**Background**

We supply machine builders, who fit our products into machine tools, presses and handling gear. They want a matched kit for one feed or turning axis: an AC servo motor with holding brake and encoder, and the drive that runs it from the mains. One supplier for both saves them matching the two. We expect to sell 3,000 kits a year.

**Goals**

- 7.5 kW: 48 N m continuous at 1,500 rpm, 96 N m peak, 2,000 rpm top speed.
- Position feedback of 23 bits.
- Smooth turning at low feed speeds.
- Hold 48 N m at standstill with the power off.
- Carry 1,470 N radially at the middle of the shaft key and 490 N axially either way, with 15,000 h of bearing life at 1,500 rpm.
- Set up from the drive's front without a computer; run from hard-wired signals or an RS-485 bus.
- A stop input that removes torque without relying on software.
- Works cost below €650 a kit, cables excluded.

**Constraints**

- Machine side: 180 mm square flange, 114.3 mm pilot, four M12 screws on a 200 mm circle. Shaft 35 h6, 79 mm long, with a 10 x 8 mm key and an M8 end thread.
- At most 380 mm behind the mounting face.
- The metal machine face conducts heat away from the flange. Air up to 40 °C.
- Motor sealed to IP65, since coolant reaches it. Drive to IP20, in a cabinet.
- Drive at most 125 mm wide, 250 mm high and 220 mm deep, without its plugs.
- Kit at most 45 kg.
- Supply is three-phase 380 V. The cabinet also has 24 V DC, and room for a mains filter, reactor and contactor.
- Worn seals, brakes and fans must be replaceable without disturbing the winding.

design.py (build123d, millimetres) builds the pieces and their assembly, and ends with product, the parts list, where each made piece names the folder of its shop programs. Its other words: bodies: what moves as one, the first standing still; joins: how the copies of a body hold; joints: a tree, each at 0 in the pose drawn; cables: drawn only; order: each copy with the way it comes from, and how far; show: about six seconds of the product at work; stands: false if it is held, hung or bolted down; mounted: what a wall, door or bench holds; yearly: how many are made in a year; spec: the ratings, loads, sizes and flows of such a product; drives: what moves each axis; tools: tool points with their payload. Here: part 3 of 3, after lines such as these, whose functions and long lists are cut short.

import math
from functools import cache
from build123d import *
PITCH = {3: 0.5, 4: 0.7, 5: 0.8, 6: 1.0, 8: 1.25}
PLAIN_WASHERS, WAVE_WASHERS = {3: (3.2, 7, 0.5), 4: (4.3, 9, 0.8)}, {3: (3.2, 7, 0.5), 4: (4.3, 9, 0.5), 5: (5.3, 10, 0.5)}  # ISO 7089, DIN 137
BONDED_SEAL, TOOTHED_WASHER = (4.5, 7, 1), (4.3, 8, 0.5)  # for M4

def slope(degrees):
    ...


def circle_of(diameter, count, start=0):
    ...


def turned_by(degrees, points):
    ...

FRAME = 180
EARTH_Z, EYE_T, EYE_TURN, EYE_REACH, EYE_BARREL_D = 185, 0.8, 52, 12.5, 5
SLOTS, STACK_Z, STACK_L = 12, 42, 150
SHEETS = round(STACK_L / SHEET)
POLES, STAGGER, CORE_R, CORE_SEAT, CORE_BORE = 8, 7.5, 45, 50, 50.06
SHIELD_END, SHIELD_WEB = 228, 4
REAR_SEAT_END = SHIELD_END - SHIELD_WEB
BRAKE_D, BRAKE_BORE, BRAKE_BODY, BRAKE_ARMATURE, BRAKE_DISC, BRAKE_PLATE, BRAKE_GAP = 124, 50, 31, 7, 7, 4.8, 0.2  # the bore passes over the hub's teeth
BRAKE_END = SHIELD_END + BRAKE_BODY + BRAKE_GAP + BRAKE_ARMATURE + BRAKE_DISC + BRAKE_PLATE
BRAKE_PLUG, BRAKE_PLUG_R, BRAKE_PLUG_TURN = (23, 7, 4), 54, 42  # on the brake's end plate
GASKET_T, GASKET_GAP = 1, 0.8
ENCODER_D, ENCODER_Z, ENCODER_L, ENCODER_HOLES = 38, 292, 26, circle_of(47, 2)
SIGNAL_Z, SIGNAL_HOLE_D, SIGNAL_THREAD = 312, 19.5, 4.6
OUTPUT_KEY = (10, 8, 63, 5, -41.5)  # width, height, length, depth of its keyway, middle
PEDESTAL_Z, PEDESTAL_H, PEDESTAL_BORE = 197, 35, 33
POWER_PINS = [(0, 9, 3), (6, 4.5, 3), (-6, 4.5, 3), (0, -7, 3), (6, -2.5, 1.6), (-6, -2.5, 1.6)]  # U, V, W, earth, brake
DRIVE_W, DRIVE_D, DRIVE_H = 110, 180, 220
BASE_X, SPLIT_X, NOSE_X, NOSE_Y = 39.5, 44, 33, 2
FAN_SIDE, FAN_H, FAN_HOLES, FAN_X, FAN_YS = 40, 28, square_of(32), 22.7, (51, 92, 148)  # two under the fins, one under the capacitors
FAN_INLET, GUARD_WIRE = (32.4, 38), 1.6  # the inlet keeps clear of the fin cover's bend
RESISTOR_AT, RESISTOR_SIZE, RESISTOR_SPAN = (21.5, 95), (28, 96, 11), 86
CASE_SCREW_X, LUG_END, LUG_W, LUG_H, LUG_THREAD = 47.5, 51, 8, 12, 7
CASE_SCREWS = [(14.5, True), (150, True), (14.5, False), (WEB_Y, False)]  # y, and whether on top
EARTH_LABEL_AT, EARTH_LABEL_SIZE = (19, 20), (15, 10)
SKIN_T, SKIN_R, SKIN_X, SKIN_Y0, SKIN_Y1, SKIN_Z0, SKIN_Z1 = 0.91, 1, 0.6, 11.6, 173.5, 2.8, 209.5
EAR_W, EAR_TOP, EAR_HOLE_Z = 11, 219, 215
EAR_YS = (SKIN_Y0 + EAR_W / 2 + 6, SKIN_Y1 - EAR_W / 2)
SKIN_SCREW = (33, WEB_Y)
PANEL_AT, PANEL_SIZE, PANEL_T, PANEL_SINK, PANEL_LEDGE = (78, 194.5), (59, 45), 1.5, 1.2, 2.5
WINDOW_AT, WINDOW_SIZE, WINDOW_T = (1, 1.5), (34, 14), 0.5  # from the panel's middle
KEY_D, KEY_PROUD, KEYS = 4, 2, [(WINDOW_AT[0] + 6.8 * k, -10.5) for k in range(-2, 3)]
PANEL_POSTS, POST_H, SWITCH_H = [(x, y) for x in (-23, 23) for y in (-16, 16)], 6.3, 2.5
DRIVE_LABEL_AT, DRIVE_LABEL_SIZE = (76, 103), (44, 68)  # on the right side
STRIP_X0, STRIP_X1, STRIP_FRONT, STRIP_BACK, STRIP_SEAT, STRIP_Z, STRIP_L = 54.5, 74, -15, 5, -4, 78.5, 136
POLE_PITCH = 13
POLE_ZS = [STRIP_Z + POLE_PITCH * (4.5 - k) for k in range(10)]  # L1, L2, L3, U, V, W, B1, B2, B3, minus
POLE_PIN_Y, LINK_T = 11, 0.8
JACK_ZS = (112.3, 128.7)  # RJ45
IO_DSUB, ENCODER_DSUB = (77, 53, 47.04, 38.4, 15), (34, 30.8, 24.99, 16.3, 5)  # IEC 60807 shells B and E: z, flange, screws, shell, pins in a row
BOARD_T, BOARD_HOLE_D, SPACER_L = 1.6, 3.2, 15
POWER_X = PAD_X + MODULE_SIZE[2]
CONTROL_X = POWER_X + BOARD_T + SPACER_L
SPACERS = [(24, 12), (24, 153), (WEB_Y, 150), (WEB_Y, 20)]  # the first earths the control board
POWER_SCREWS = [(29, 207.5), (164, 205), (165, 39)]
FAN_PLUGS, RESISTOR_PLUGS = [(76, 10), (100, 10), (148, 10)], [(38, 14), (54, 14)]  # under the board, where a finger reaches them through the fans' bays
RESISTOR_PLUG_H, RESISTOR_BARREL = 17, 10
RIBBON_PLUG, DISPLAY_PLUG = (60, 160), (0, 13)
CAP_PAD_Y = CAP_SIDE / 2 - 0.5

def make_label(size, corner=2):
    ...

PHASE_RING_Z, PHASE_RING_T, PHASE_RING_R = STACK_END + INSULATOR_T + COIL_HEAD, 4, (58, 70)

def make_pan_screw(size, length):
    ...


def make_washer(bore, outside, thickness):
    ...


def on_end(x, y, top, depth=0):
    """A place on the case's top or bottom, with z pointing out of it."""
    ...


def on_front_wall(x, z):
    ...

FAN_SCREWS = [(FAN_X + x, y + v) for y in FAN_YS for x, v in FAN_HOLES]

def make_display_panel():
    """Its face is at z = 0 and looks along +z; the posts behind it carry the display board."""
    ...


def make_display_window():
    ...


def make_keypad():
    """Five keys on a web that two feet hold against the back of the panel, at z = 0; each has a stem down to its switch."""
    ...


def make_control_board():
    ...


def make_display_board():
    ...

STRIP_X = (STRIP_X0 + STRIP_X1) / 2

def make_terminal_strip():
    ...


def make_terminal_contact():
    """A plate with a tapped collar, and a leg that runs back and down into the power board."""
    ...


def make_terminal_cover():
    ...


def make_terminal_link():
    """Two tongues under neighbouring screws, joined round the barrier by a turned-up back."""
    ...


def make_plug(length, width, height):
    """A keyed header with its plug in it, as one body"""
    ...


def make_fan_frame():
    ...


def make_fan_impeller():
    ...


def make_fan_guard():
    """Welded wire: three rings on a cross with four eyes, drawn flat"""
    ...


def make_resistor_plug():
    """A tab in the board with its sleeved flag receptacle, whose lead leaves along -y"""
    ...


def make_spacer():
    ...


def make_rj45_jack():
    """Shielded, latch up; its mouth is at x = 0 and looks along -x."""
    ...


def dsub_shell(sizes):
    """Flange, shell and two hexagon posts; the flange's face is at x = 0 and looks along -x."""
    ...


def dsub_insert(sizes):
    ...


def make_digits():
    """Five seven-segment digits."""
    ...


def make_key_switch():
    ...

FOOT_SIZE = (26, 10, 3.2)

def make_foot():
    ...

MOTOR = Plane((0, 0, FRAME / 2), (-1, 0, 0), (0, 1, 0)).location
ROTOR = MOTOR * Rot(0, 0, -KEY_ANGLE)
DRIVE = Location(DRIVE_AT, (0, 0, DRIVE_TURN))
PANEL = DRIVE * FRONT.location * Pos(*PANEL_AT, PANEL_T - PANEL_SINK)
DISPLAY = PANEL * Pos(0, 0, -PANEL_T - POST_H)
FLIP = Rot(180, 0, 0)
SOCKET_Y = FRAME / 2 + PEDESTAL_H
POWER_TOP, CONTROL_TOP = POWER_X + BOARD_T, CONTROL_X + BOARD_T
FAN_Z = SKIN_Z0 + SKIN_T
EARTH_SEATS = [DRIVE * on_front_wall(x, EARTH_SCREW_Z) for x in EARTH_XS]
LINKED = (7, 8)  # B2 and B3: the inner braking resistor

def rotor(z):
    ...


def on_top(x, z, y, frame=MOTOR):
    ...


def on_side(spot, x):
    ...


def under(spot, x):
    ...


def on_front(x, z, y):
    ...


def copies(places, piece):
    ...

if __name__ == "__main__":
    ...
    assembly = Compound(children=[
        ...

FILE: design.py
        *copies([under(spot, POWER_X) for spot in FAN_PLUGS], make_plug(7.4, 5.8, 9)),  # Fan plug
        *copies([under(spot, POWER_X) for spot in RESISTOR_PLUGS], make_resistor_plug()),  # Resistor plug
        DRIVE * make_terminal_strip(),  # Terminal strip-1
        *copies([DRIVE * Pos(STRIP_X, 0, z) for z in POLE_ZS], make_terminal_contact()),  # Terminal contact
        on_front(STRIP_X, POLE_ZS[LINKED[0]] - POLE_PITCH / 2, STRIP_SEAT) * make_terminal_link(),  # Terminal link-1
        *copies([on_front(STRIP_X, z, STRIP_SEAT - LINK_T * (k in LINKED)) for k, z in enumerate(POLE_ZS)], make_pan_screw(4, 6)),  # Terminal screw
        DRIVE * make_terminal_cover(),  # Terminal cover-1
        *copies([on_side(spot, POWER_TOP) for spot in SPACERS], make_spacer()),  # Spacer
        *copies([on_side(spot, POWER_TOP) for spot in POWER_SCREWS] + [on_side(spot, CONTROL_TOP) for spot in SPACERS], make_pan_screw(3, 8)),  # Board screw
        on_side((0, 0), CONTROL_X) * make_control_board(),  # Control board-1
        *copies([on_side((-0.5, z), CONTROL_TOP) for z in JACK_ZS], make_rj45_jack()),  # RJ45 jack
        on_side((1, IO_DSUB[0]), CONTROL_TOP) * dsub_shell(IO_DSUB),  # Control socket shell-1
        on_side((1, IO_DSUB[0]), CONTROL_TOP) * dsub_insert(IO_DSUB),  # Control socket-1
        on_side((1, ENCODER_DSUB[0]), CONTROL_TOP) * dsub_shell(ENCODER_DSUB),  # Encoder socket shell-1
        on_side((1, ENCODER_DSUB[0]), CONTROL_TOP) * dsub_insert(ENCODER_DSUB),  # Encoder socket-1
        *copies([on_side(RIBBON_PLUG, CONTROL_TOP), DISPLAY * Pos(*DISPLAY_PLUG, -BOARD_T) * FLIP], make_plug(13.9, 4.5, 8)),  # Display plug
        PANEL * make_display_panel(),  # Display panel-1
        PANEL * Pos(*WINDOW_AT, -WINDOW_T) * make_display_window(),  # Display window-1
        PANEL * Pos(0, 0, -PANEL_T) * make_keypad(),  # Keypad-1
        DISPLAY * Pos(0, 0, -BOARD_T) * make_display_board(),  # Display board-1
        DISPLAY * Pos(*WINDOW_AT) * make_digits(),  # Digits-1
        *copies([DISPLAY * Pos(x, y) for x, y in KEYS], make_key_switch()),  # Key switch
        *copies([DISPLAY * Pos(x, y, -BOARD_T) * FLIP for x, y in PANEL_POSTS], make_pan_screw(2.2, 6.5)),  # Display screw
        *copies([DRIVE * Pos(FAN_X, y, FAN_Z) for y in FAN_YS], make_fan_frame()),  # Fan frame
        *copies([DRIVE * Pos(FAN_X, y, FAN_Z) for y in FAN_YS], make_fan_impeller()),  # Fan impeller
        *copies([DRIVE * Pos(FAN_X, y, SKIN_Z0 - GUARD_WIRE) for y in FAN_YS], make_fan_guard()),  # Fan guard
        *copies([DRIVE * Pos(x, y, SKIN_Z0 - GUARD_WIRE) * FLIP for x, y in FAN_SCREWS], make_pan_screw(4.2, 9.5)),  # Fan screw
        *copies([under((y, EAR_HOLE_Z), BASE_X - SKIN_T) for y in EAR_YS] + [DRIVE * Pos(*SKIN_SCREW, SKIN_Z0) * FLIP], make_pan_screw(3, 5)),  # Fin cover screw
        *copies([DRIVE * on_end(CASE_SCREW_X, y, top) for y, top in CASE_SCREWS], make_pan_screw(3, 8)),  # Case screw
        *copies(EARTH_SEATS, make_washer(*PLAIN_WASHERS[4])),  # Earth washer
        *copies([seat * Pos(0, 0, PLAIN_WASHERS[4][2]) for seat in EARTH_SEATS], make_washer(*WAVE_WASHERS[4])),  # Earth spring washer
        *copies([seat * Pos(0, 0, PLAIN_WASHERS[4][2] + WAVE_WASHERS[4][2]) for seat in EARTH_SEATS], make_pan_screw(4, 8)),  # Earth screw
        DRIVE * on_end(DRIVE_W - FOOT_SIZE[0] / 2, FOOT_SIZE[1] / 2, False) * make_foot(),  # Foot-1
        DRIVE * on_front_wall(*EARTH_LABEL_AT) * make_label(EARTH_LABEL_SIZE, 0.5),  # Earth label-1
        on_side(DRIVE_LABEL_AT, DRIVE_W) * make_label(DRIVE_LABEL_SIZE),  # Drive label-1
    ])


def made(name, material, finish, **more):
    return {name: {"folder": name.lower().replace(" ", "_"), "material": material, "finish": finish, **more}}


def bought(name, what, finish=None, material=None, grams=None, **more):
    given = {"finish": finish, "material": material, "grams": grams}
    return {name: {"bought": what, **{key: value for key, value in given.items() if value}, **more}}


def tapped(size, start, end, male=False):
    return {"male": male, "d": size, "pitch": PITCH[size], "from": list(start), "to": list(end)}


def all_of(name, count, first=1):
    return [f"{name}-{k}" for k in range(first, first + count)]


def joined(how, *pairs):
    """Each pair is a copy and the copies that are joined to it."""
    return [[one, other, how] for one, others in pairs for other in others]


def put(way, travel, *names):
    return {"put": list(names), "from": list(way), "travel": travel}


def one_by_one(way, travel, names):
    return [put(way, travel, name) for name in names]


def point(place):
    return list(place.position)


def way_of(place):
    return list(Plane(place).z_dir)


def cable(d, colour, *places):
    """Runs through each place along its z."""
    return {"d": d, "finish": f"{colour} plastic", "through": [["frame", point(place), way_of(place)] for place in places]}


def heading(frame, at, way):
    return frame * Plane(at, z_dir=way).location


def lead(d, colour, frame, corners):
    """Runs straight from corner to corner, and bends round each with 3.3 diameters' radius."""
    corners = [Vector(corner) for corner in corners]
    ways = [(b - a).normalized() for a, b in zip(corners, corners[1:])]
    stations = [(corners[0], ways[0])]
    for corner, before, after in zip(corners[1:], ways, ways[1:]):
        back = 3.3 * d * slope(before.get_angle(after) / 2)
        stations += [(corner - before * back, before), (corner + after * back, after)]
    return cable(d, colour, *[heading(frame, at, way) for at, way in [*stations, (corners[-1], ways[-1])]])


CUP_Y, BIGHT_Z, RIM_R = SOCKET_Y - 12, PHASE_RING_Z + PHASE_RING_T + 2.2, BRAKE_D / 2 + 1.2
CUPS = [(-x, CUP_Y, PEDESTAL_Z + z) for x, z, _ in POWER_PINS]


def phase_lead(cup, colour):
    """Down through the bush, and in a bight to the phase ring: the outer two to their sides, the middle one in a loop. Each has 60 or more to spare."""
    (x, y, z), side, ring = cup, math.copysign(1, cup[0]), BIGHT_Z - 1.7
    if x:
        corners = [(x, y - 7, z), (side * 3.9, 92, 204.4), (side * 3.9, 71.5, 206.7), (side * 30, 68.5, BIGHT_Z), (side * 69, 33, BIGHT_Z), (side * 49, 11, BIGHT_Z), (side * 39, 47, ring)]
    else:
        corners = [(0, 84, z), (0, 73, BIGHT_Z), (0, 44.5, BIGHT_Z), (-21.5, 44.5, BIGHT_Z), (-21.5, 66, BIGHT_Z), (-9, 66, ring)]
    return lead(3.2, colour, MOTOR, [cup, *corners])


def earth_lead():
    """Winds once round the others in the pedestal, and so has 40 to spare."""
    frame, radius = on_top(0, PEDESTAL_Z, FRAME / 2), 10.3
    start = Vector(0, EARTH_Z - PEDESTAL_Z, TOOTHED_WASHER[2] + EYE_BARREL_D / 2) + Vector(*circle_of(2 * EYE_REACH, 1, EYE_TURN)[0])
    centre = start + Vector(*circle_of(2 * radius, 1, EYE_TURN + 90)[0])
    turn = [heading(frame, centre + Vector(x, y, rise), (-y, x, climb * radius))
            for angle, rise, climb in ((0, 0, 0), (60, 0.3, 0.05), (120, 1.2, 0.12), (180, 3.2, 0.28), (240, 7.8, 0.6)) for x, y in circle_of(2 * radius, 1, EYE_TURN - 90 + angle)]
    return cable(3.2, "#9acd32", *turn, heading(MOTOR, CUPS[3], (-0.55, 1, -0.12)))


def along_brake(side, wire):
    """Corners from one end of the brake's plug over the end plate's edge, and forward along the rim."""
    y, z, angle = BRAKE_PLUG_R + 1.25 * wire, BRAKE_END + BRAKE_PLUG[2] / 2, 90 + side * (BRAKE_PLUG_TURN - 0.9 * wire)
    corners = [(-side * BRAKE_PLUG[0] / 2, y, z), (-side * math.sqrt(RIM_R ** 2 - y ** 2), y, z), (*circle_of(2 * RIM_R, 1, angle)[0], z - 12)]
    return turned_by(-BRAKE_PLUG_TURN, corners)


def brake_pigtail(wire, colour):
    """From the plug through the shield's window, in a bight of 45 behind the phase leads, and up to its cup."""
    z = BIGHT_Z + 3.8
    corners = [(wire, RIM_R, REAR_SEAT_END), (wire * 1.5, 56, z), (wire * 29, 55, z), (wire * 29, 66, z), (wire * 3.5, 72, z), (wire * 2.6, 80, 208.3), (wire * 2.6, 99, 208.3),
               (wire * 10, 104.5, 204), (wire * 8, 108.5, 196), (wire * abs(CUPS[4][0]), *CUPS[4][1:])]
    return lead(1.4, colour, MOTOR, [*along_brake(1, wire), *corners])


def brake_lead(wire, colour):
    """The brake's own lead, from the plug into its body."""
    *_, (x, y, _) = corners = along_brake(-1, wire)
    inward = BRAKE_D / 2 / RIM_R
    return lead(1.4, colour, MOTOR, [*corners, (x, y, SHIELD_END + BRAKE_BODY - 3), (x * inward, y * inward, SHIELD_END + BRAKE_BODY - 8)])


def fan_lead(plug, side, colour):
    """Lies in a loop under the power board, so that it can be plugged before the fin cover is closed."""
    (y, z), x, top = plug, SPLIT_X + 4 + side * 0.7, FAN_Z + FAN_H - 3 + side
    return lead(1.3, colour, DRIVE, [(FAN_X + FAN_SIDE / 2, y - 10, top), (x, y - 10, top), (x, y + 11, top), (x, y + 11, z), (x, y + side, z), (POWER_X - 9, y + side, z)])


def resistor_lead(plug, side):
    """1.5 mm2 in silicone for 1000 V. It sweeps along the base and under the fuse, free enough to be drawn off its tab."""
    (y, z), start, x = plug, RESISTOR_AT[0] + side * 8, POWER_X - RESISTOR_PLUG_H + 2.5
    return lead(2.8, "white", DRIVE, [(x, start, RESISTOR_AT[1] - RESISTOR_SIZE[1] / 2 + 11), (x, start, 42 + side * 2), (x, y, 34.5 + side * 1.5), (x, y, z + RESISTOR_BARREL)])


BRAKE = "spring-applied brake 24 V 29.5 W, 50 N m, 124 x 50, with toothed hub"
ENCODER = "optical encoder 23 bit, 5 V, RS-485, taper bore 1:10"
STRIP = "barrier terminal strip, 10 poles at 13 mm, 600 V 50 A, right-angle, with clear cover"
FAN = "fan 40 x 40 x 28, 24 V 4 W"
IO_SOCKET, ENCODER_SOCKET = "D-sub socket, 44 pins, high density, right-angle", "D-sub socket, 15 pins, high density, right-angle"
CASTING, BLACK, STEEL = "aluminium A380", "black paint", "steel"

pieces = {
    **made("Housing", "aluminium 6063-T6", "#3a3a3c paint"),
    **made("Front flange", "aluminium A356", "aluminium", inside=BLACK),
    **made("Rear shield", CASTING, "#3a3a3c paint"),
    **made("Brake cover", CASTING, BLACK),
    **made("Encoder cover", CASTING, BLACK),
    **made("Pedestal", "aluminium 6063-T6", BLACK),
    **made("Bearing retainer", "mild steel S235", "zinc steel"),
    **made("Stator lamination", "electrical steel M400-50A", STEEL),
    **made("Rotor lamination", "electrical steel M400-50A", STEEL),
    **made("Slot liner", "PET", "#efe6c8 plastic", flexible=True),  # class F laminate of aramid paper and PET
    **made("Slot wedge", "PET", "#efe6c8 plastic", flexible=True),  # of the liner's laminate
    **made("End insulator", "PA6-GF30 V0", "#d8cf9a plastic"),
    **made("Shaft", "alloy steel 42CrMo4", STEEL),
    **made("Front balance ring", "free-cutting steel 11SMnPb30", "blackened steel"),
    **made("Rear balance ring", "free-cutting steel 11SMnPb30", "blackened steel"),
    **made("Shaft sleeve", "LDPE", "#e4e5d4 plastic"),
    **made("Signal gasket", "rubber", "black rubber"),  # FKM
    **made("Cover gasket", "rubber", "black rubber"),  # FKM
    **made("Rating label", "PET", "white plastic"),
    **made("Drive label", "PET", "#c4c7c9 plastic"),
    **made("Heatsink", CASTING, "aluminium"),
    **made("Fin cover", "stainless steel 430", "stainless steel"),
    **made("Case", "PC-ABS V0", "#5a5b63 plastic"),
    **made("Display panel", "PC-ABS V0", "#37393b plastic"),
    **made("Display window", "PC", "#3c3836 clear"),
    **made("Keypad", "silicone", "black rubber"),
    **made("Insulating sheet", "PC V0", "black plastic"),
    **made("Power board", "FR4", "green plastic"),
    **made("Control board", "FR4", "green plastic"),
    **made("Display board", "FR4", "green plastic"),
    **bought("Coil", "enamelled copper wire 0.95 mm, class H, inverter grade, 100 turns", "copper", "copper", 230),
    **bought("Phase ring", "enamelled copper wire 0.95 mm in glass sleeving, laced", "#d9c9a0 plastic", "copper", 70),
    **bought("Magnet", "NdFeB arc magnet N38SH, crowned, 75 x 33 x 6, nickel plated", "nickel", STEEL, 87),
    **bought("Magnet band", "glass-fibre banding tape 0.3 mm, resin impregnated", "#c9b26a plastic", "PA6-GF30", 26),
    **bought("Front bearing inner ring", "ball bearing 6209-2Z/C3, polyurea grease for 150 C", STEEL, STEEL, 190),
    **bought("Front bearing outer ring", "ball bearing 6209-2Z/C3, polyurea grease for 150 C", STEEL, STEEL, 230),
    **bought("Rear bearing inner ring", "ball bearing 6207-2Z/C3, polyurea grease for 150 C", STEEL, STEEL, 130),
    **bought("Rear bearing outer ring", "ball bearing 6207-2Z/C3, polyurea grease for 150 C", STEEL, STEEL, 160),
    **bought("Front circlip", "circlip DIN 471 45 x 1.75", "blackened steel", "spring steel", 7, flexible=True),
    **bought("Rear circlip", "circlip DIN 471 35 x 1.5", "blackened steel", "spring steel", 4, flexible=True),
    **bought("Hub circlip", "circlip DIN 471 30 x 1.5", "blackened steel", "spring steel", 3, flexible=True),
    **bought("Wave spring", "wave spring for a 72 mm bearing bore, free height 5, 300 N at 3", "blackened steel", "spring steel", 5, flexible=True),
    **bought("Lip seal", "radial shaft seal DIN 3760 45 x 62 x 8, FKM", "black rubber", "rubber", 18),
    **bought("Housing O-ring", "ORING 162x2"),  # FKM
    **bought("Cover O-ring", "ORING 132x2"),  # FKM
    **bought("Pedestal O-ring", "ORING 35x1.5"),  # FKM
    **bought("Screw seal", "bonded sealing washer for M4, 4.5 x 7 x 1, steel and FKM", "zinc steel", STEEL, 0.2),
    **bought("Lead bush", "silicone cable bush for a 16 mm hole, 10 long", "black rubber", "silicone", 1),
    **bought("Brake plug", "keyed plug and socket, wire to wire, 2 poles, 3 A, rated 150 C", "red plastic", "PPS-GF40", 0.6),
    **bought("Test sticker", "self-adhesive dot, 11 mm", "#3fae7a plastic", "PET", 0.02),
    **bought("Hot surface label", "self-adhesive hot-surface warning label, ISO 7010 W017, 30 x 30, for 150 C", "yellow plastic", "PET", 0.18),
    **bought("Output key", "parallel key DIN 6885 A 10 x 8 x 63", STEEL, "steel C45", 38),
    **bought("Brake key", "parallel key DIN 6885 A 8 x 7 x 16", STEEL, "steel C45", 6),
    **bought("Brake body", BRAKE, "zinc steel", STEEL, 2500),
    **bought("Brake coil", BRAKE, "copper", "copper", 450),
    **bought("Brake disc", BRAKE, "#4a4238 plastic", "bakelite", 130),  # a friction lining
    **bought("Brake hub", BRAKE, "blackened steel", STEEL, 120),

    **bought("Encoder body", ENCODER, "black plastic", "PBT-GF30", 45),
    **bought("Encoder hub", ENCODER, STEEL, STEEL, 15),
    **bought("Power receptacle", "flange receptacle MIL-DTL-5015 size 22, 4 contacts 500 V 46 A and 2 of 13 A", BLACK, "aluminium", 60),
    **bought("Encoder receptacle", "flange receptacle MIL-DTL-5015 size 14, 7 contacts", BLACK, "aluminium", 25),
    **bought("Dust cap", "push-on dust cap with tether for a size 22 receptacle", "#2c2e32 rubber", "rubber NBR", 11),
    **bought("Earth lug", "crimp ring terminal M4 for 4 mm2", "tin", "copper", 1.2),
    # The motor's screws that have no spring washer go in with thread locker; only the encoder's is listed as a join
    **bought("Flange screw", "ISO4762 M8x30", "zinc steel"),
    **bought("Shield screw", "ISO4762 M8x25", "zinc steel"),
    **bought("Retainer screw", "ISO4762 M4x35", "zinc steel"),
    **bought("Brake screw", "ISO4762 M6x40"),
    **bought("Brake cover screw", "ISO4762 M5x16", "zinc steel"),
    **bought("Encoder cover screw", "ISO4762 M4x12", "zinc steel"),
    **bought("Encoder centre screw", "ISO4762 M4x12"),
    **bought("Encoder screw", "ISO7045 M3x6"),
    **bought("Receptacle screw", "ISO7045 M3x8", "zinc steel"),
    **bought("Pedestal screw", "ISO4762 M3x45", "nickel"),
    **bought("Pedestal washer", "ISO7089 M3", "nickel"),
    **bought("Pedestal spring washer", "DIN137 M3", "nickel"),
    **bought("Brake cover washer", "DIN137 M5", "zinc steel"),
    **bought("Toothed washer", "serrated lock washer DIN 6798 A 4.3, which cuts through the paint", "zinc steel", "spring steel", 0.1),
    **bought("Motor earth screw", "ISO7045 M4x8"),
    **bought("Power module", "IGBT module MG1275W-XBN2MM, 1200 V 75 A, rectifier, chopper and inverter, with thermistor, 160 W loss", "white plastic", "PBT-GF30", 300),  # on thermal paste
    **bought("Bus capacitor", "electrolytic capacitor 1000 uF 400 V 105 C, high ripple (8 A at 60 C in moving air), snap-in, 35 x 55, sleeved for 2500 V", "#1c2f7a plastic", "aluminium", 70),
    **bought("Braking resistor", "aluminium-housed resistor 40 ohm 80 W", "aluminium", "aluminium", 70),
    **bought("Auxiliary supply", "potted converter, 200 to 1000 V DC in, 24 V 30 W out, reinforced insulation", "black plastic", "PBT-GF30", 110),
    **bought("Charging relay", "power relay AZSR131, 24 V coil, 35 A contact, reinforced insulation", "black plastic", "PBT-GF30", 25),
    **bought("Board header", "stacking header and socket, 2 x 12 at 2.54 mm, 15 high", "black plastic", "PBT-GF30", 4),  # two halves, one soldered to each board
    **bought("Sensor header", "stacking header and surface-mount socket, 2 x 4 at 2.54 mm, 15 high", "black plastic", "PBT-GF30", 1.5),  # two halves, one soldered to each board
    **bought("Charge lamp", "red LED 3 mm in a right-angle holder, 2 mA", "#3a0c0c plastic", "PC", 0.4),
    **bought("Fan plug", "JST XH header and plug, 2 poles", "white plastic", "PA6", 0.5),
    **bought("Resistor plug", "board tab 6.3 x 0.8 with locking flag receptacle, 24 A, in a flame-retardant sleeve", "white plastic", "brass C260", 2),
    **bought("Display plug", "JST PH header and plug, 6 poles", "white plastic", "PA6", 0.5),
    **bought("Terminal strip", STRIP, "black plastic", "PBT-GF30 V0", 40),
    **bought("Terminal contact", STRIP, "nickel", "brass C260", 2.5, threads=[tapped(4, (0, STRIP_SEAT, 0), (0, STRIP_SEAT + 4, 0))]),
    **bought("Terminal cover", STRIP, "clear", "PC V0", 5, flexible=True),
    **bought("Terminal link", "jumper link for a 13 mm barrier strip, 2 poles", "nickel", "brass C260", 2.5),
    **bought("Terminal screw", "ISO7045 M4x6", "nickel"),
    **bought("RJ45 jack", "RJ45 jack, shielded, right-angle", "nickel", "PBT-GF30", 4, inside="black plastic"),
    **bought("Control socket", IO_SOCKET, "black plastic", "PBT-GF30", 9),
    **bought("Control socket shell", IO_SOCKET, "nickel", STEEL, 6),
    **bought("Encoder socket", ENCODER_SOCKET, "black plastic", "PBT-GF30", 5),
    **bought("Encoder socket shell", ENCODER_SOCKET, "nickel", STEEL, 4),
    **bought("Digits", "LED display, 5 digits of 7 segments, 0.3 inch, 5 mA a segment", "#55504e plastic", "PC", 3),
    **bought("Key switch", "tactile switch 4.2 x 3.2 x 2.5, 50 mA", "black plastic", "PA6", 0.1),
    **bought("Fan frame", FAN, "black plastic", "PBT-GF30", 32),
    **bought("Fan impeller", FAN, "black plastic", "PBT-GF30", 14),
    **bought("Fan guard", "wire finger guard for a 40 mm fan", "nickel", STEEL, 6),
    **bought("Spacer", "hexagon spacer M3 x 15, male and female", "brass", "brass C360", 3,
             threads=[tapped(3, (0, 0, 0), (0, 0, -8), male=True), tapped(3, (0, 0, SPACER_L), (0, 0, SPACER_L - 8))]),
    **bought("Foot", "self-adhesive pad 26 x 10 x 3.2", "#dededa rubber", "rubber", 1),
    **bought("Earth label", "self-adhesive protective-earth label, 15 x 10", "#2b2f38 plastic", "PET", 0.03),
    **bought("Module screw", "ISO4762 M5x12"),
    **bought("Resistor screw", "ISO7045 M4x8"),
    **bought("Board screw", "ISO7045 M3x8"),
    **bought("Display screw", "TAPPING 2.2x6.5"),
    **bought("Fan screw", "TAPPING 4.2x9.5"),
    **bought("Fin cover screw", "ISO7045 M3x5", "nickel"),
    **bought("Case screw", "ISO7045 M3x8", "nickel"),
    **bought("Earth washer", "ISO7089 M4", "nickel"),
    **bought("Earth spring washer", "DIN137 M4", "nickel"),
    **bought("Earth screw", "ISO7045 M4x8", "nickel"),
}

STATOR_STACK, ROTOR_STACK = all_of("Stator lamination", SHEETS), all_of("Rotor lamination", SHEETS)
MAGNETS, COILS, LINERS, WEDGES = all_of("Magnet", 2 * POLES), all_of("Coil", SLOTS), all_of("Slot liner", SLOTS), all_of("Slot wedge", SLOTS)
CONTACTS, SWITCHES = all_of("Terminal contact", len(POLE_ZS)), all_of("Key switch", len(KEYS))
ON_POWER_TOP = ["Auxiliary supply-1", "Charging relay-1", "Board header-1", "Sensor header-1", "Charge lamp-1"]
UNDER_POWER = ["Power module-1", *all_of("Bus capacitor", 4), *all_of("Fan plug", len(FAN_YS)), *all_of("Resistor plug", 2)]
ON_CONTROL = [*all_of("RJ45 jack", 2), "Control socket-1", "Encoder socket-1", "Display plug-1"]

FORE, AFT, UP, DOWN = (0, -1, 0), (0, 1, 0), (0, 0, 1), (0, 0, -1)
RIGHT, AHEAD = way_of(on_side((0, 0), 0)), way_of(PANEL)
LEFT, BEHIND = [-v for v in RIGHT], [-v for v in AHEAD]
KEYWAY_UP = way_of(on_top(0, 0, 0, ROTOR))

order = [
    {"put": ["Housing-1"]},
    {"group": "stator", "steps": [
        {"put": STATOR_STACK[:1]}, *one_by_one(AFT, 2, STATOR_STACK[1:]),
        put(AFT, 170, *LINERS), put(FORE, 20, "End insulator-1"), put(AFT, 20, "End insulator-2"),
        {"put": COILS, "in_place": "wound"}, put(AFT, 180, *WEDGES), {"put": ["Phase ring-1"], "in_place": "tied"}]},
    put(FORE, 200, "@stator"),
    {"group": "rotor and flange", "steps": [
        {"put": ["Shaft-1"]}, put(AFT, 270, "Front balance ring-1"),
        {"group": "rotor core", "steps": [{"put": ROTOR_STACK[:1]}, *one_by_one(AFT, 2, ROTOR_STACK[1:])]}, put(AFT, 265, "@rotor core"), put(AFT, 115, "Rear balance ring-1"),
        *[put(Plane(ROTOR * Rot(0, 0, STAGGER * (0.5 - k // POLES) + 360 * k / POLES)).x_dir, 20, name) for k, name in enumerate(MAGNETS)],
        {"put": ["Magnet band-1"], "in_place": "wound"},
        put(AFT, 105, "Rear bearing inner ring-1", "Rear bearing outer ring-1"), put(AFT, 85, "Rear circlip-1"),
        put(FORE, 120, "Bearing retainer-1"), put(FORE, 115, "Front bearing inner ring-1", "Front bearing outer ring-1"), put(FORE, 95, "Front circlip-1"),
        put(FORE, 115, "Front flange-1"), put(FORE, 10, *all_of("Screw seal", 6)), put(FORE, 45, *all_of("Retainer screw", 6)), put(AFT, 290, "Housing O-ring-1")]},
    put(FORE, 290, "@rotor and flange"), put(FORE, 45, *all_of("Flange screw", 8)),
    # The receptacle is wired, lifted 35, while the motor's rear is open; the spare length is then drawn back and laid in bights behind the phase ring
    put(UP, 20, "Lead bush-1", "Toothed washer-1"), put(UP, 10, "Earth lug-1"), put(UP, 20, "Motor earth screw-1"),
    {"group": "pedestal", "steps": [{"put": ["Pedestal-1"]}, put(DOWN, 10, "Pedestal O-ring-1"), put(UP, 10, "Pedestal O-ring-2")]},
    put(UP, 15, "@pedestal"), put(UP, 35, "Power receptacle-1"), *[put(UP, 25, *all_of(name, 4)) for name in ("Pedestal washer", "Pedestal spring washer")],
    put(UP, 75, *all_of("Pedestal screw", 4)),
    # The brake's pigtail goes through the shield's window as the shield is offered up, and is plugged when the brake is on
    {"group": "shield", "steps": [{"put": ["Rear shield-1"]}, put(FORE, 30, "Wave spring-1"), put(FORE, 20, "Housing O-ring-2"), put(AFT, 10, "Cover O-ring-1")]},
    put(AFT, 105, "@shield"), put(AFT, 35, *all_of("Shield screw", 8)),
    put(KEYWAY_UP, 15, "Brake key-1"), put(AFT, 50, "Brake hub-1"), put(AFT, 30, "Hub circlip-1"),
    put(AFT, 80, "Brake body-1", "Brake coil-1", "Brake disc-1"), put(AFT, 65, *all_of("Brake screw", 3)), put(AFT, 20, "Brake plug-1"),
    put(AFT, 80, "Brake cover-1"), put(AFT, 10, *all_of("Brake cover washer", 4)), put(AFT, 25, *all_of("Brake cover screw", 4)),
    put(AFT, 20, "Encoder body-1", "Encoder hub-1"), put(AFT, 30, "Encoder centre screw-1", *all_of("Encoder screw", 2)),
    put(AFT, 35, "Cover gasket-1"), put(AFT, 35, "Encoder cover-1"), put(AFT, 10, *all_of("Screw seal", 4, first=7)), put(AFT, 20, *all_of("Encoder cover screw", 4)),
    put(UP, 10, "Signal gasket-1"), put(UP, 20, "Encoder receptacle-1"), put(UP, 30, *all_of("Receptacle screw", 4)),
    put(UP, 30, "Dust cap-1"), put(UP, 10, "Rating label-1", "Test sticker-1", "Hot surface label-1"),
    put(FORE, 90, "Lip seal-1"), put(KEYWAY_UP, 15, "Output key-1"), put(FORE, 80, "Shaft sleeve-1"),
    {"group": "drive", "steps": [
        {"put": ["Heatsink-1"]}, put(RIGHT, 30, "Insulating sheet-1", "Braking resistor-1"), put(RIGHT, 20, *all_of("Resistor screw", 2)),
        {"group": "power stage", "steps": [
            {"put": ["Power board-1"]}, put(LEFT, 10, *UNDER_POWER), put(RIGHT, 10, *ON_POWER_TOP), put(RIGHT, 30, "Terminal strip-1", *CONTACTS)]},
        put(RIGHT, 100, "@power stage"), put(RIGHT, 35, *all_of("Module screw", 4), *all_of("Spacer", 4), *all_of("Board screw", 3)),
        {"group": "controller", "steps": [
            {"put": ["Control board-1"]}, put(RIGHT, 10, *all_of("RJ45 jack", 2), "Display plug-1"),
            put(RIGHT, 10, "Control socket-1", "Control socket shell-1"), put(RIGHT, 10, "Encoder socket-1", "Encoder socket shell-1")]},
        put(RIGHT, 40, "@controller"), put(RIGHT, 15, *all_of("Board screw", 4, first=4)),
        {"group": "fans", "steps": [
            {"put": ["Fin cover-1"]}, *[put(UP, 30, f"Fan frame-{k + 1}", f"Fan impeller-{k + 1}") for k in range(len(FAN_YS))],
            put(DOWN, 10, *all_of("Fan guard", len(FAN_YS))), put(DOWN, 15, *all_of("Fan screw", len(FAN_SCREWS)))]},
        put(LEFT, 50, "@fans"), put(LEFT, 45, *all_of("Fin cover screw", 2)), put(DOWN, 15, "Fin cover screw-3"),
        {"put": ["Case-1"], "path": [[20 * v for v in AHEAD], [75 * v for v in RIGHT]]},
        *[put(way_of(DRIVE * on_end(CASE_SCREW_X, 0, top)), 15, *all_of("Case screw", 2, first)) for top, first in ((True, 1), (False, 3))],
        {"group": "display", "steps": [
            {"put": ["Display panel-1"]}, put(AHEAD, 10, "Display window-1"), put(BEHIND, 15, "Keypad-1"),
            {"group": "display card", "steps": [{"put": ["Display board-1"]}, put(AHEAD, 10, "Digits-1", *SWITCHES), put(BEHIND, 10, "Display plug-2")]},
            put(BEHIND, 15, "@display card"), put(BEHIND, 15, *all_of("Display screw", 4))]},
        put(AHEAD, 25, "@display"),
        put(AHEAD, 20, "Terminal link-1"), put(AHEAD, 25, *all_of("Terminal screw", len(POLE_ZS))), put(AHEAD, 10, "Terminal cover-1"),
        *[put(way_of(DRIVE * on_front_wall(0, 0)), 15, *all_of(name, 2)) for name in ("Earth washer", "Earth spring washer", "Earth screw")], put(DOWN, 10, "Foot-1"),
        put(AHEAD, 10, "Earth label-1"), put(RIGHT, 10, "Drive label-1")]},
    put(RIGHT, 60, "@drive"),
]

# Rails
#   Mains, 3 x 380 V, 14 A, from the cabinet's 32 A fuses, filter, 1.5 mH line reactor and contactor: terminals L1 to L3 (50 A), earth screws on the heatsink.
#   Bus, 540 V, 16 A: the module's rectifier, through two PTC charging resistors (240 J each) and their relay (35 A), on four capacitors; behind the reactor each carries 6.5 A of ripple.
#   24 V, 0.9 A: the auxiliary supply (1.25 A), off the bus through a 1 A fuse. It feeds relay, fans, four converters for +15 and -5 V (gates), and one for 5 V, 1 A (control, display, encoder).
#   24 V and 5 V are earthed at one screw of the control board, and keep 6 mm from all that hangs on the mains.
# Loads and inputs
#   Motor, 19 A rated and 40 A peak at 5 kHz: the module's inverter (75 A), terminals U, V, W, power receptacle (46 A), three 4 mm2 leads to the phase ring.
#   Short circuit or earth fault: each of the seven gate drivers turns its switch off within 5 us; their fault line shuts the buffer of the gate signals, and the alarm output drops the contactor.
#   Earth, 4 mm2: from the power receptacle to a screw of its own in the housing.
#   Brake, 24 V, 1.2 A: the cabinet's supply, through a relay that the brake output (50 mA) of the control socket works; two small contacts of the power receptacle, and the brake's plug (3 A).
#   Encoder, 5 V, 0.1 A: RS-485 transceiver on the control board, encoder socket, encoder receptacle.
#   Stop button: the stop input of the control socket, which shuts the buffer of the gate signals.
#   Fans, 24 V, 0.17 A each: three plugs under the power board.
#   Braking resistor, 18 A at 720 V in pulses: the module's chopper, two tabs (24 A) 16 apart, and a 4 A fuse for 1000 V DC, which opens if the chopper fails shorted.
#   The kit's two 3 m cables, which join the drive to the receptacles, are packed apart
cables = [
    *[phase_lead(cup, colour) for cup, colour in zip(CUPS, ("red", "blue", "black"))], earth_lead(),
    *[run(wire, colour) for run in (brake_pigtail, brake_lead) for wire, colour in ((1, "brown"), (-1, "white"))],
    # The encoder's lead of four cores lies half round it, so that its receptacle can be drawn out
    cable(2.5, "grey", heading(MOTOR, (0, -ENCODER_D / 2, SIGNAL_Z), (0.9, -1, 0)),
          *[heading(MOTOR, (x, y, SIGNAL_Z), (-y, x, 0)) for angle in (-50, -15, 20, 50) for x, y in circle_of(ENCODER_D + 14, 1, angle)],
          heading(MOTOR, (2, CAP_PAD_Y + GASKET_GAP - 12, SIGNAL_Z), (-1, 0.6, 0))),
    *[fan_lead(plug, side, colour) for plug in FAN_PLUGS for side, colour in ((-1.25, "red"), (1.25, "black"))],
    *[resistor_lead(plug, side) for plug, side in zip(RESISTOR_PLUGS, (-1, 1))],
    # The display's lead has a bight, long enough to lay the case aside
    *[cable(1.1, colour, on_side(RIBBON_PLUG, CONTROL_TOP + 8) * Pos(pole, 0, 0), heading(DRIVE, (99, 66 + pole, 166), (0, 0.5, 1)), heading(DRIVE, (98 + pole, 88, 188), (0, 0, 1)),
            heading(DRIVE, (99 + pole, 50, 207), (0, -1, 0)), heading(DRIVE, (91.5 + pole, 28 - pole / 2, 207), (-1, -0.6, 0)), DISPLAY * Pos(DISPLAY_PLUG[0] + pole, DISPLAY_PLUG[1], -BOARD_T - 8))
      for pole, colour in zip(range(-5, 6, 2), ("red", "black", "yellow", "green", "blue", "white"))],
]

product = {
    "name": "AC servo motor, 180 frame, 7.5 kW, with brake and drive",
    "yearly": 3000,
    "pieces": pieces,
    # The brake's disc slides on its hub's teeth; sleeve and dust cap come off before use
    "bodies": {
        "frame": ["Housing-1"],
        "rotor": ["Shaft-1", "Front balance ring-1", "Rear balance ring-1", *ROTOR_STACK, *MAGNETS, "Magnet band-1", "Front bearing inner ring-1", "Rear bearing inner ring-1",
                  "Front circlip-1", "Rear circlip-1", "Hub circlip-1", "Output key-1", "Brake key-1", "Brake hub-1", "Brake disc-1", "Encoder hub-1", "Encoder centre screw-1", "Shaft sleeve-1"],
    },
    "joints": [{"name": "shaft", "type": "hinge", "on": "frame", "moves": "rotor", "at": point(MOTOR), "axis": list(FORE)}],
    # All twelve coils and sixteen magnets drive it: 2.5 N m an ampere when hot, 48 N m to 1500 rpm on a cooling plate, 2000 rpm at most
    "drives": [{"joint": "shaft", "by": ["Coil-1", "Magnet-1"], "rated": 48, "peak": 96, "speed": 12000, "brake": True}],
    "tools": [{"on": "Shaft-1", "at": point(rotor(OUTPUT_KEY[4])), "payload_kg": 150}],  # the shaft's radial load of 1470 N, as a mass
    "joins": [
        *joined("glue", ("Housing-1", [*STATOR_STACK, "Rating label-1", "Test sticker-1", "Hot surface label-1"]), ("Shaft-1", [*ROTOR_STACK[:-1], "Encoder centre screw-1"]), ("Magnet band-1", MAGNETS), ("Brake body-1", ["Brake plug-1"]),
                ("Heatsink-1", ["Insulating sheet-1", "Earth label-1"]), ("Case-1", ["Display panel-1", "Foot-1", "Drive label-1"]), ("Display panel-1", ["Display window-1"])),
        # Each magnet is bonded to every sheet under it, and varnish binds sheets, liners, wedges, insulators and coils; one pair of each is listed
        *joined("glue", (ROTOR_STACK[0], MAGNETS[:POLES]), (ROTOR_STACK[-1], [ROTOR_STACK[-2], *MAGNETS[POLES:]]),
                (STATOR_STACK[0], [*LINERS, "End insulator-1"]), (STATOR_STACK[-1], ["End insulator-2"]), ("End insulator-1", COILS), *[(liner, [wedge]) for liner, wedge in zip(LINERS, WEDGES)]),
        *joined("press", ("Shaft-1", ["Front balance ring-1", "Rear balance ring-1", "Front bearing inner ring-1", "Rear bearing inner ring-1", "Output key-1", "Shaft sleeve-1"]),
                ("Front flange-1", ["Lip seal-1"]), ("Housing-1", ["Lead bush-1"]), ("Power receptacle-1", ["Dust cap-1"]), ("Terminal strip-1", CONTACTS)),
        ["Terminal cover-1", "Terminal strip-1", "snap"],
        *[[f"{name} shell-1", f"{name}-1", "crimp"] for name in ("Control socket", "Encoder socket")],
        # Capacitors and auxiliary supply are also bedded in silicone, and the coils' ends are brazed
        *joined("solder", ("Phase ring-1", COILS), ("Power board-1", [*ON_POWER_TOP, *UNDER_POWER, *CONTACTS]), ("Control board-1", ON_CONTROL),
                ("Display board-1", ["Digits-1", *SWITCHES, "Display plug-2"])),
    ],
    "cables": cables,
    "order": order,
    "show": [{"move": {"shaft": 90}, "seconds": 0.8}, {"move": {"shaft": -90}, "seconds": 1}, {"move": {"shaft": 1080}, "seconds": 2.7, "steady": True}, {"move": {"shaft": 720}, "seconds": 1.5}],
    "stands": False,
    "mounted": ["Front flange-1", "Heatsink-1"],
    "spec": {
        "grams": 40000,
        "volts": 380, "watts": 7500,  # three-phase; the power is that at the shaft
        "mates": [["Front flange-1", "PCD 200"]],
        "loads": [{"on": "Shaft-1", "newtons": 1470, "way": list(DOWN), "at": point(rotor(OUTPUT_KEY[4]))}, {"on": "Shaft-1", "newtons": 490, "way": list(AFT)}, {"joint": "shaft", "newton_metres": 96}],
    },
}
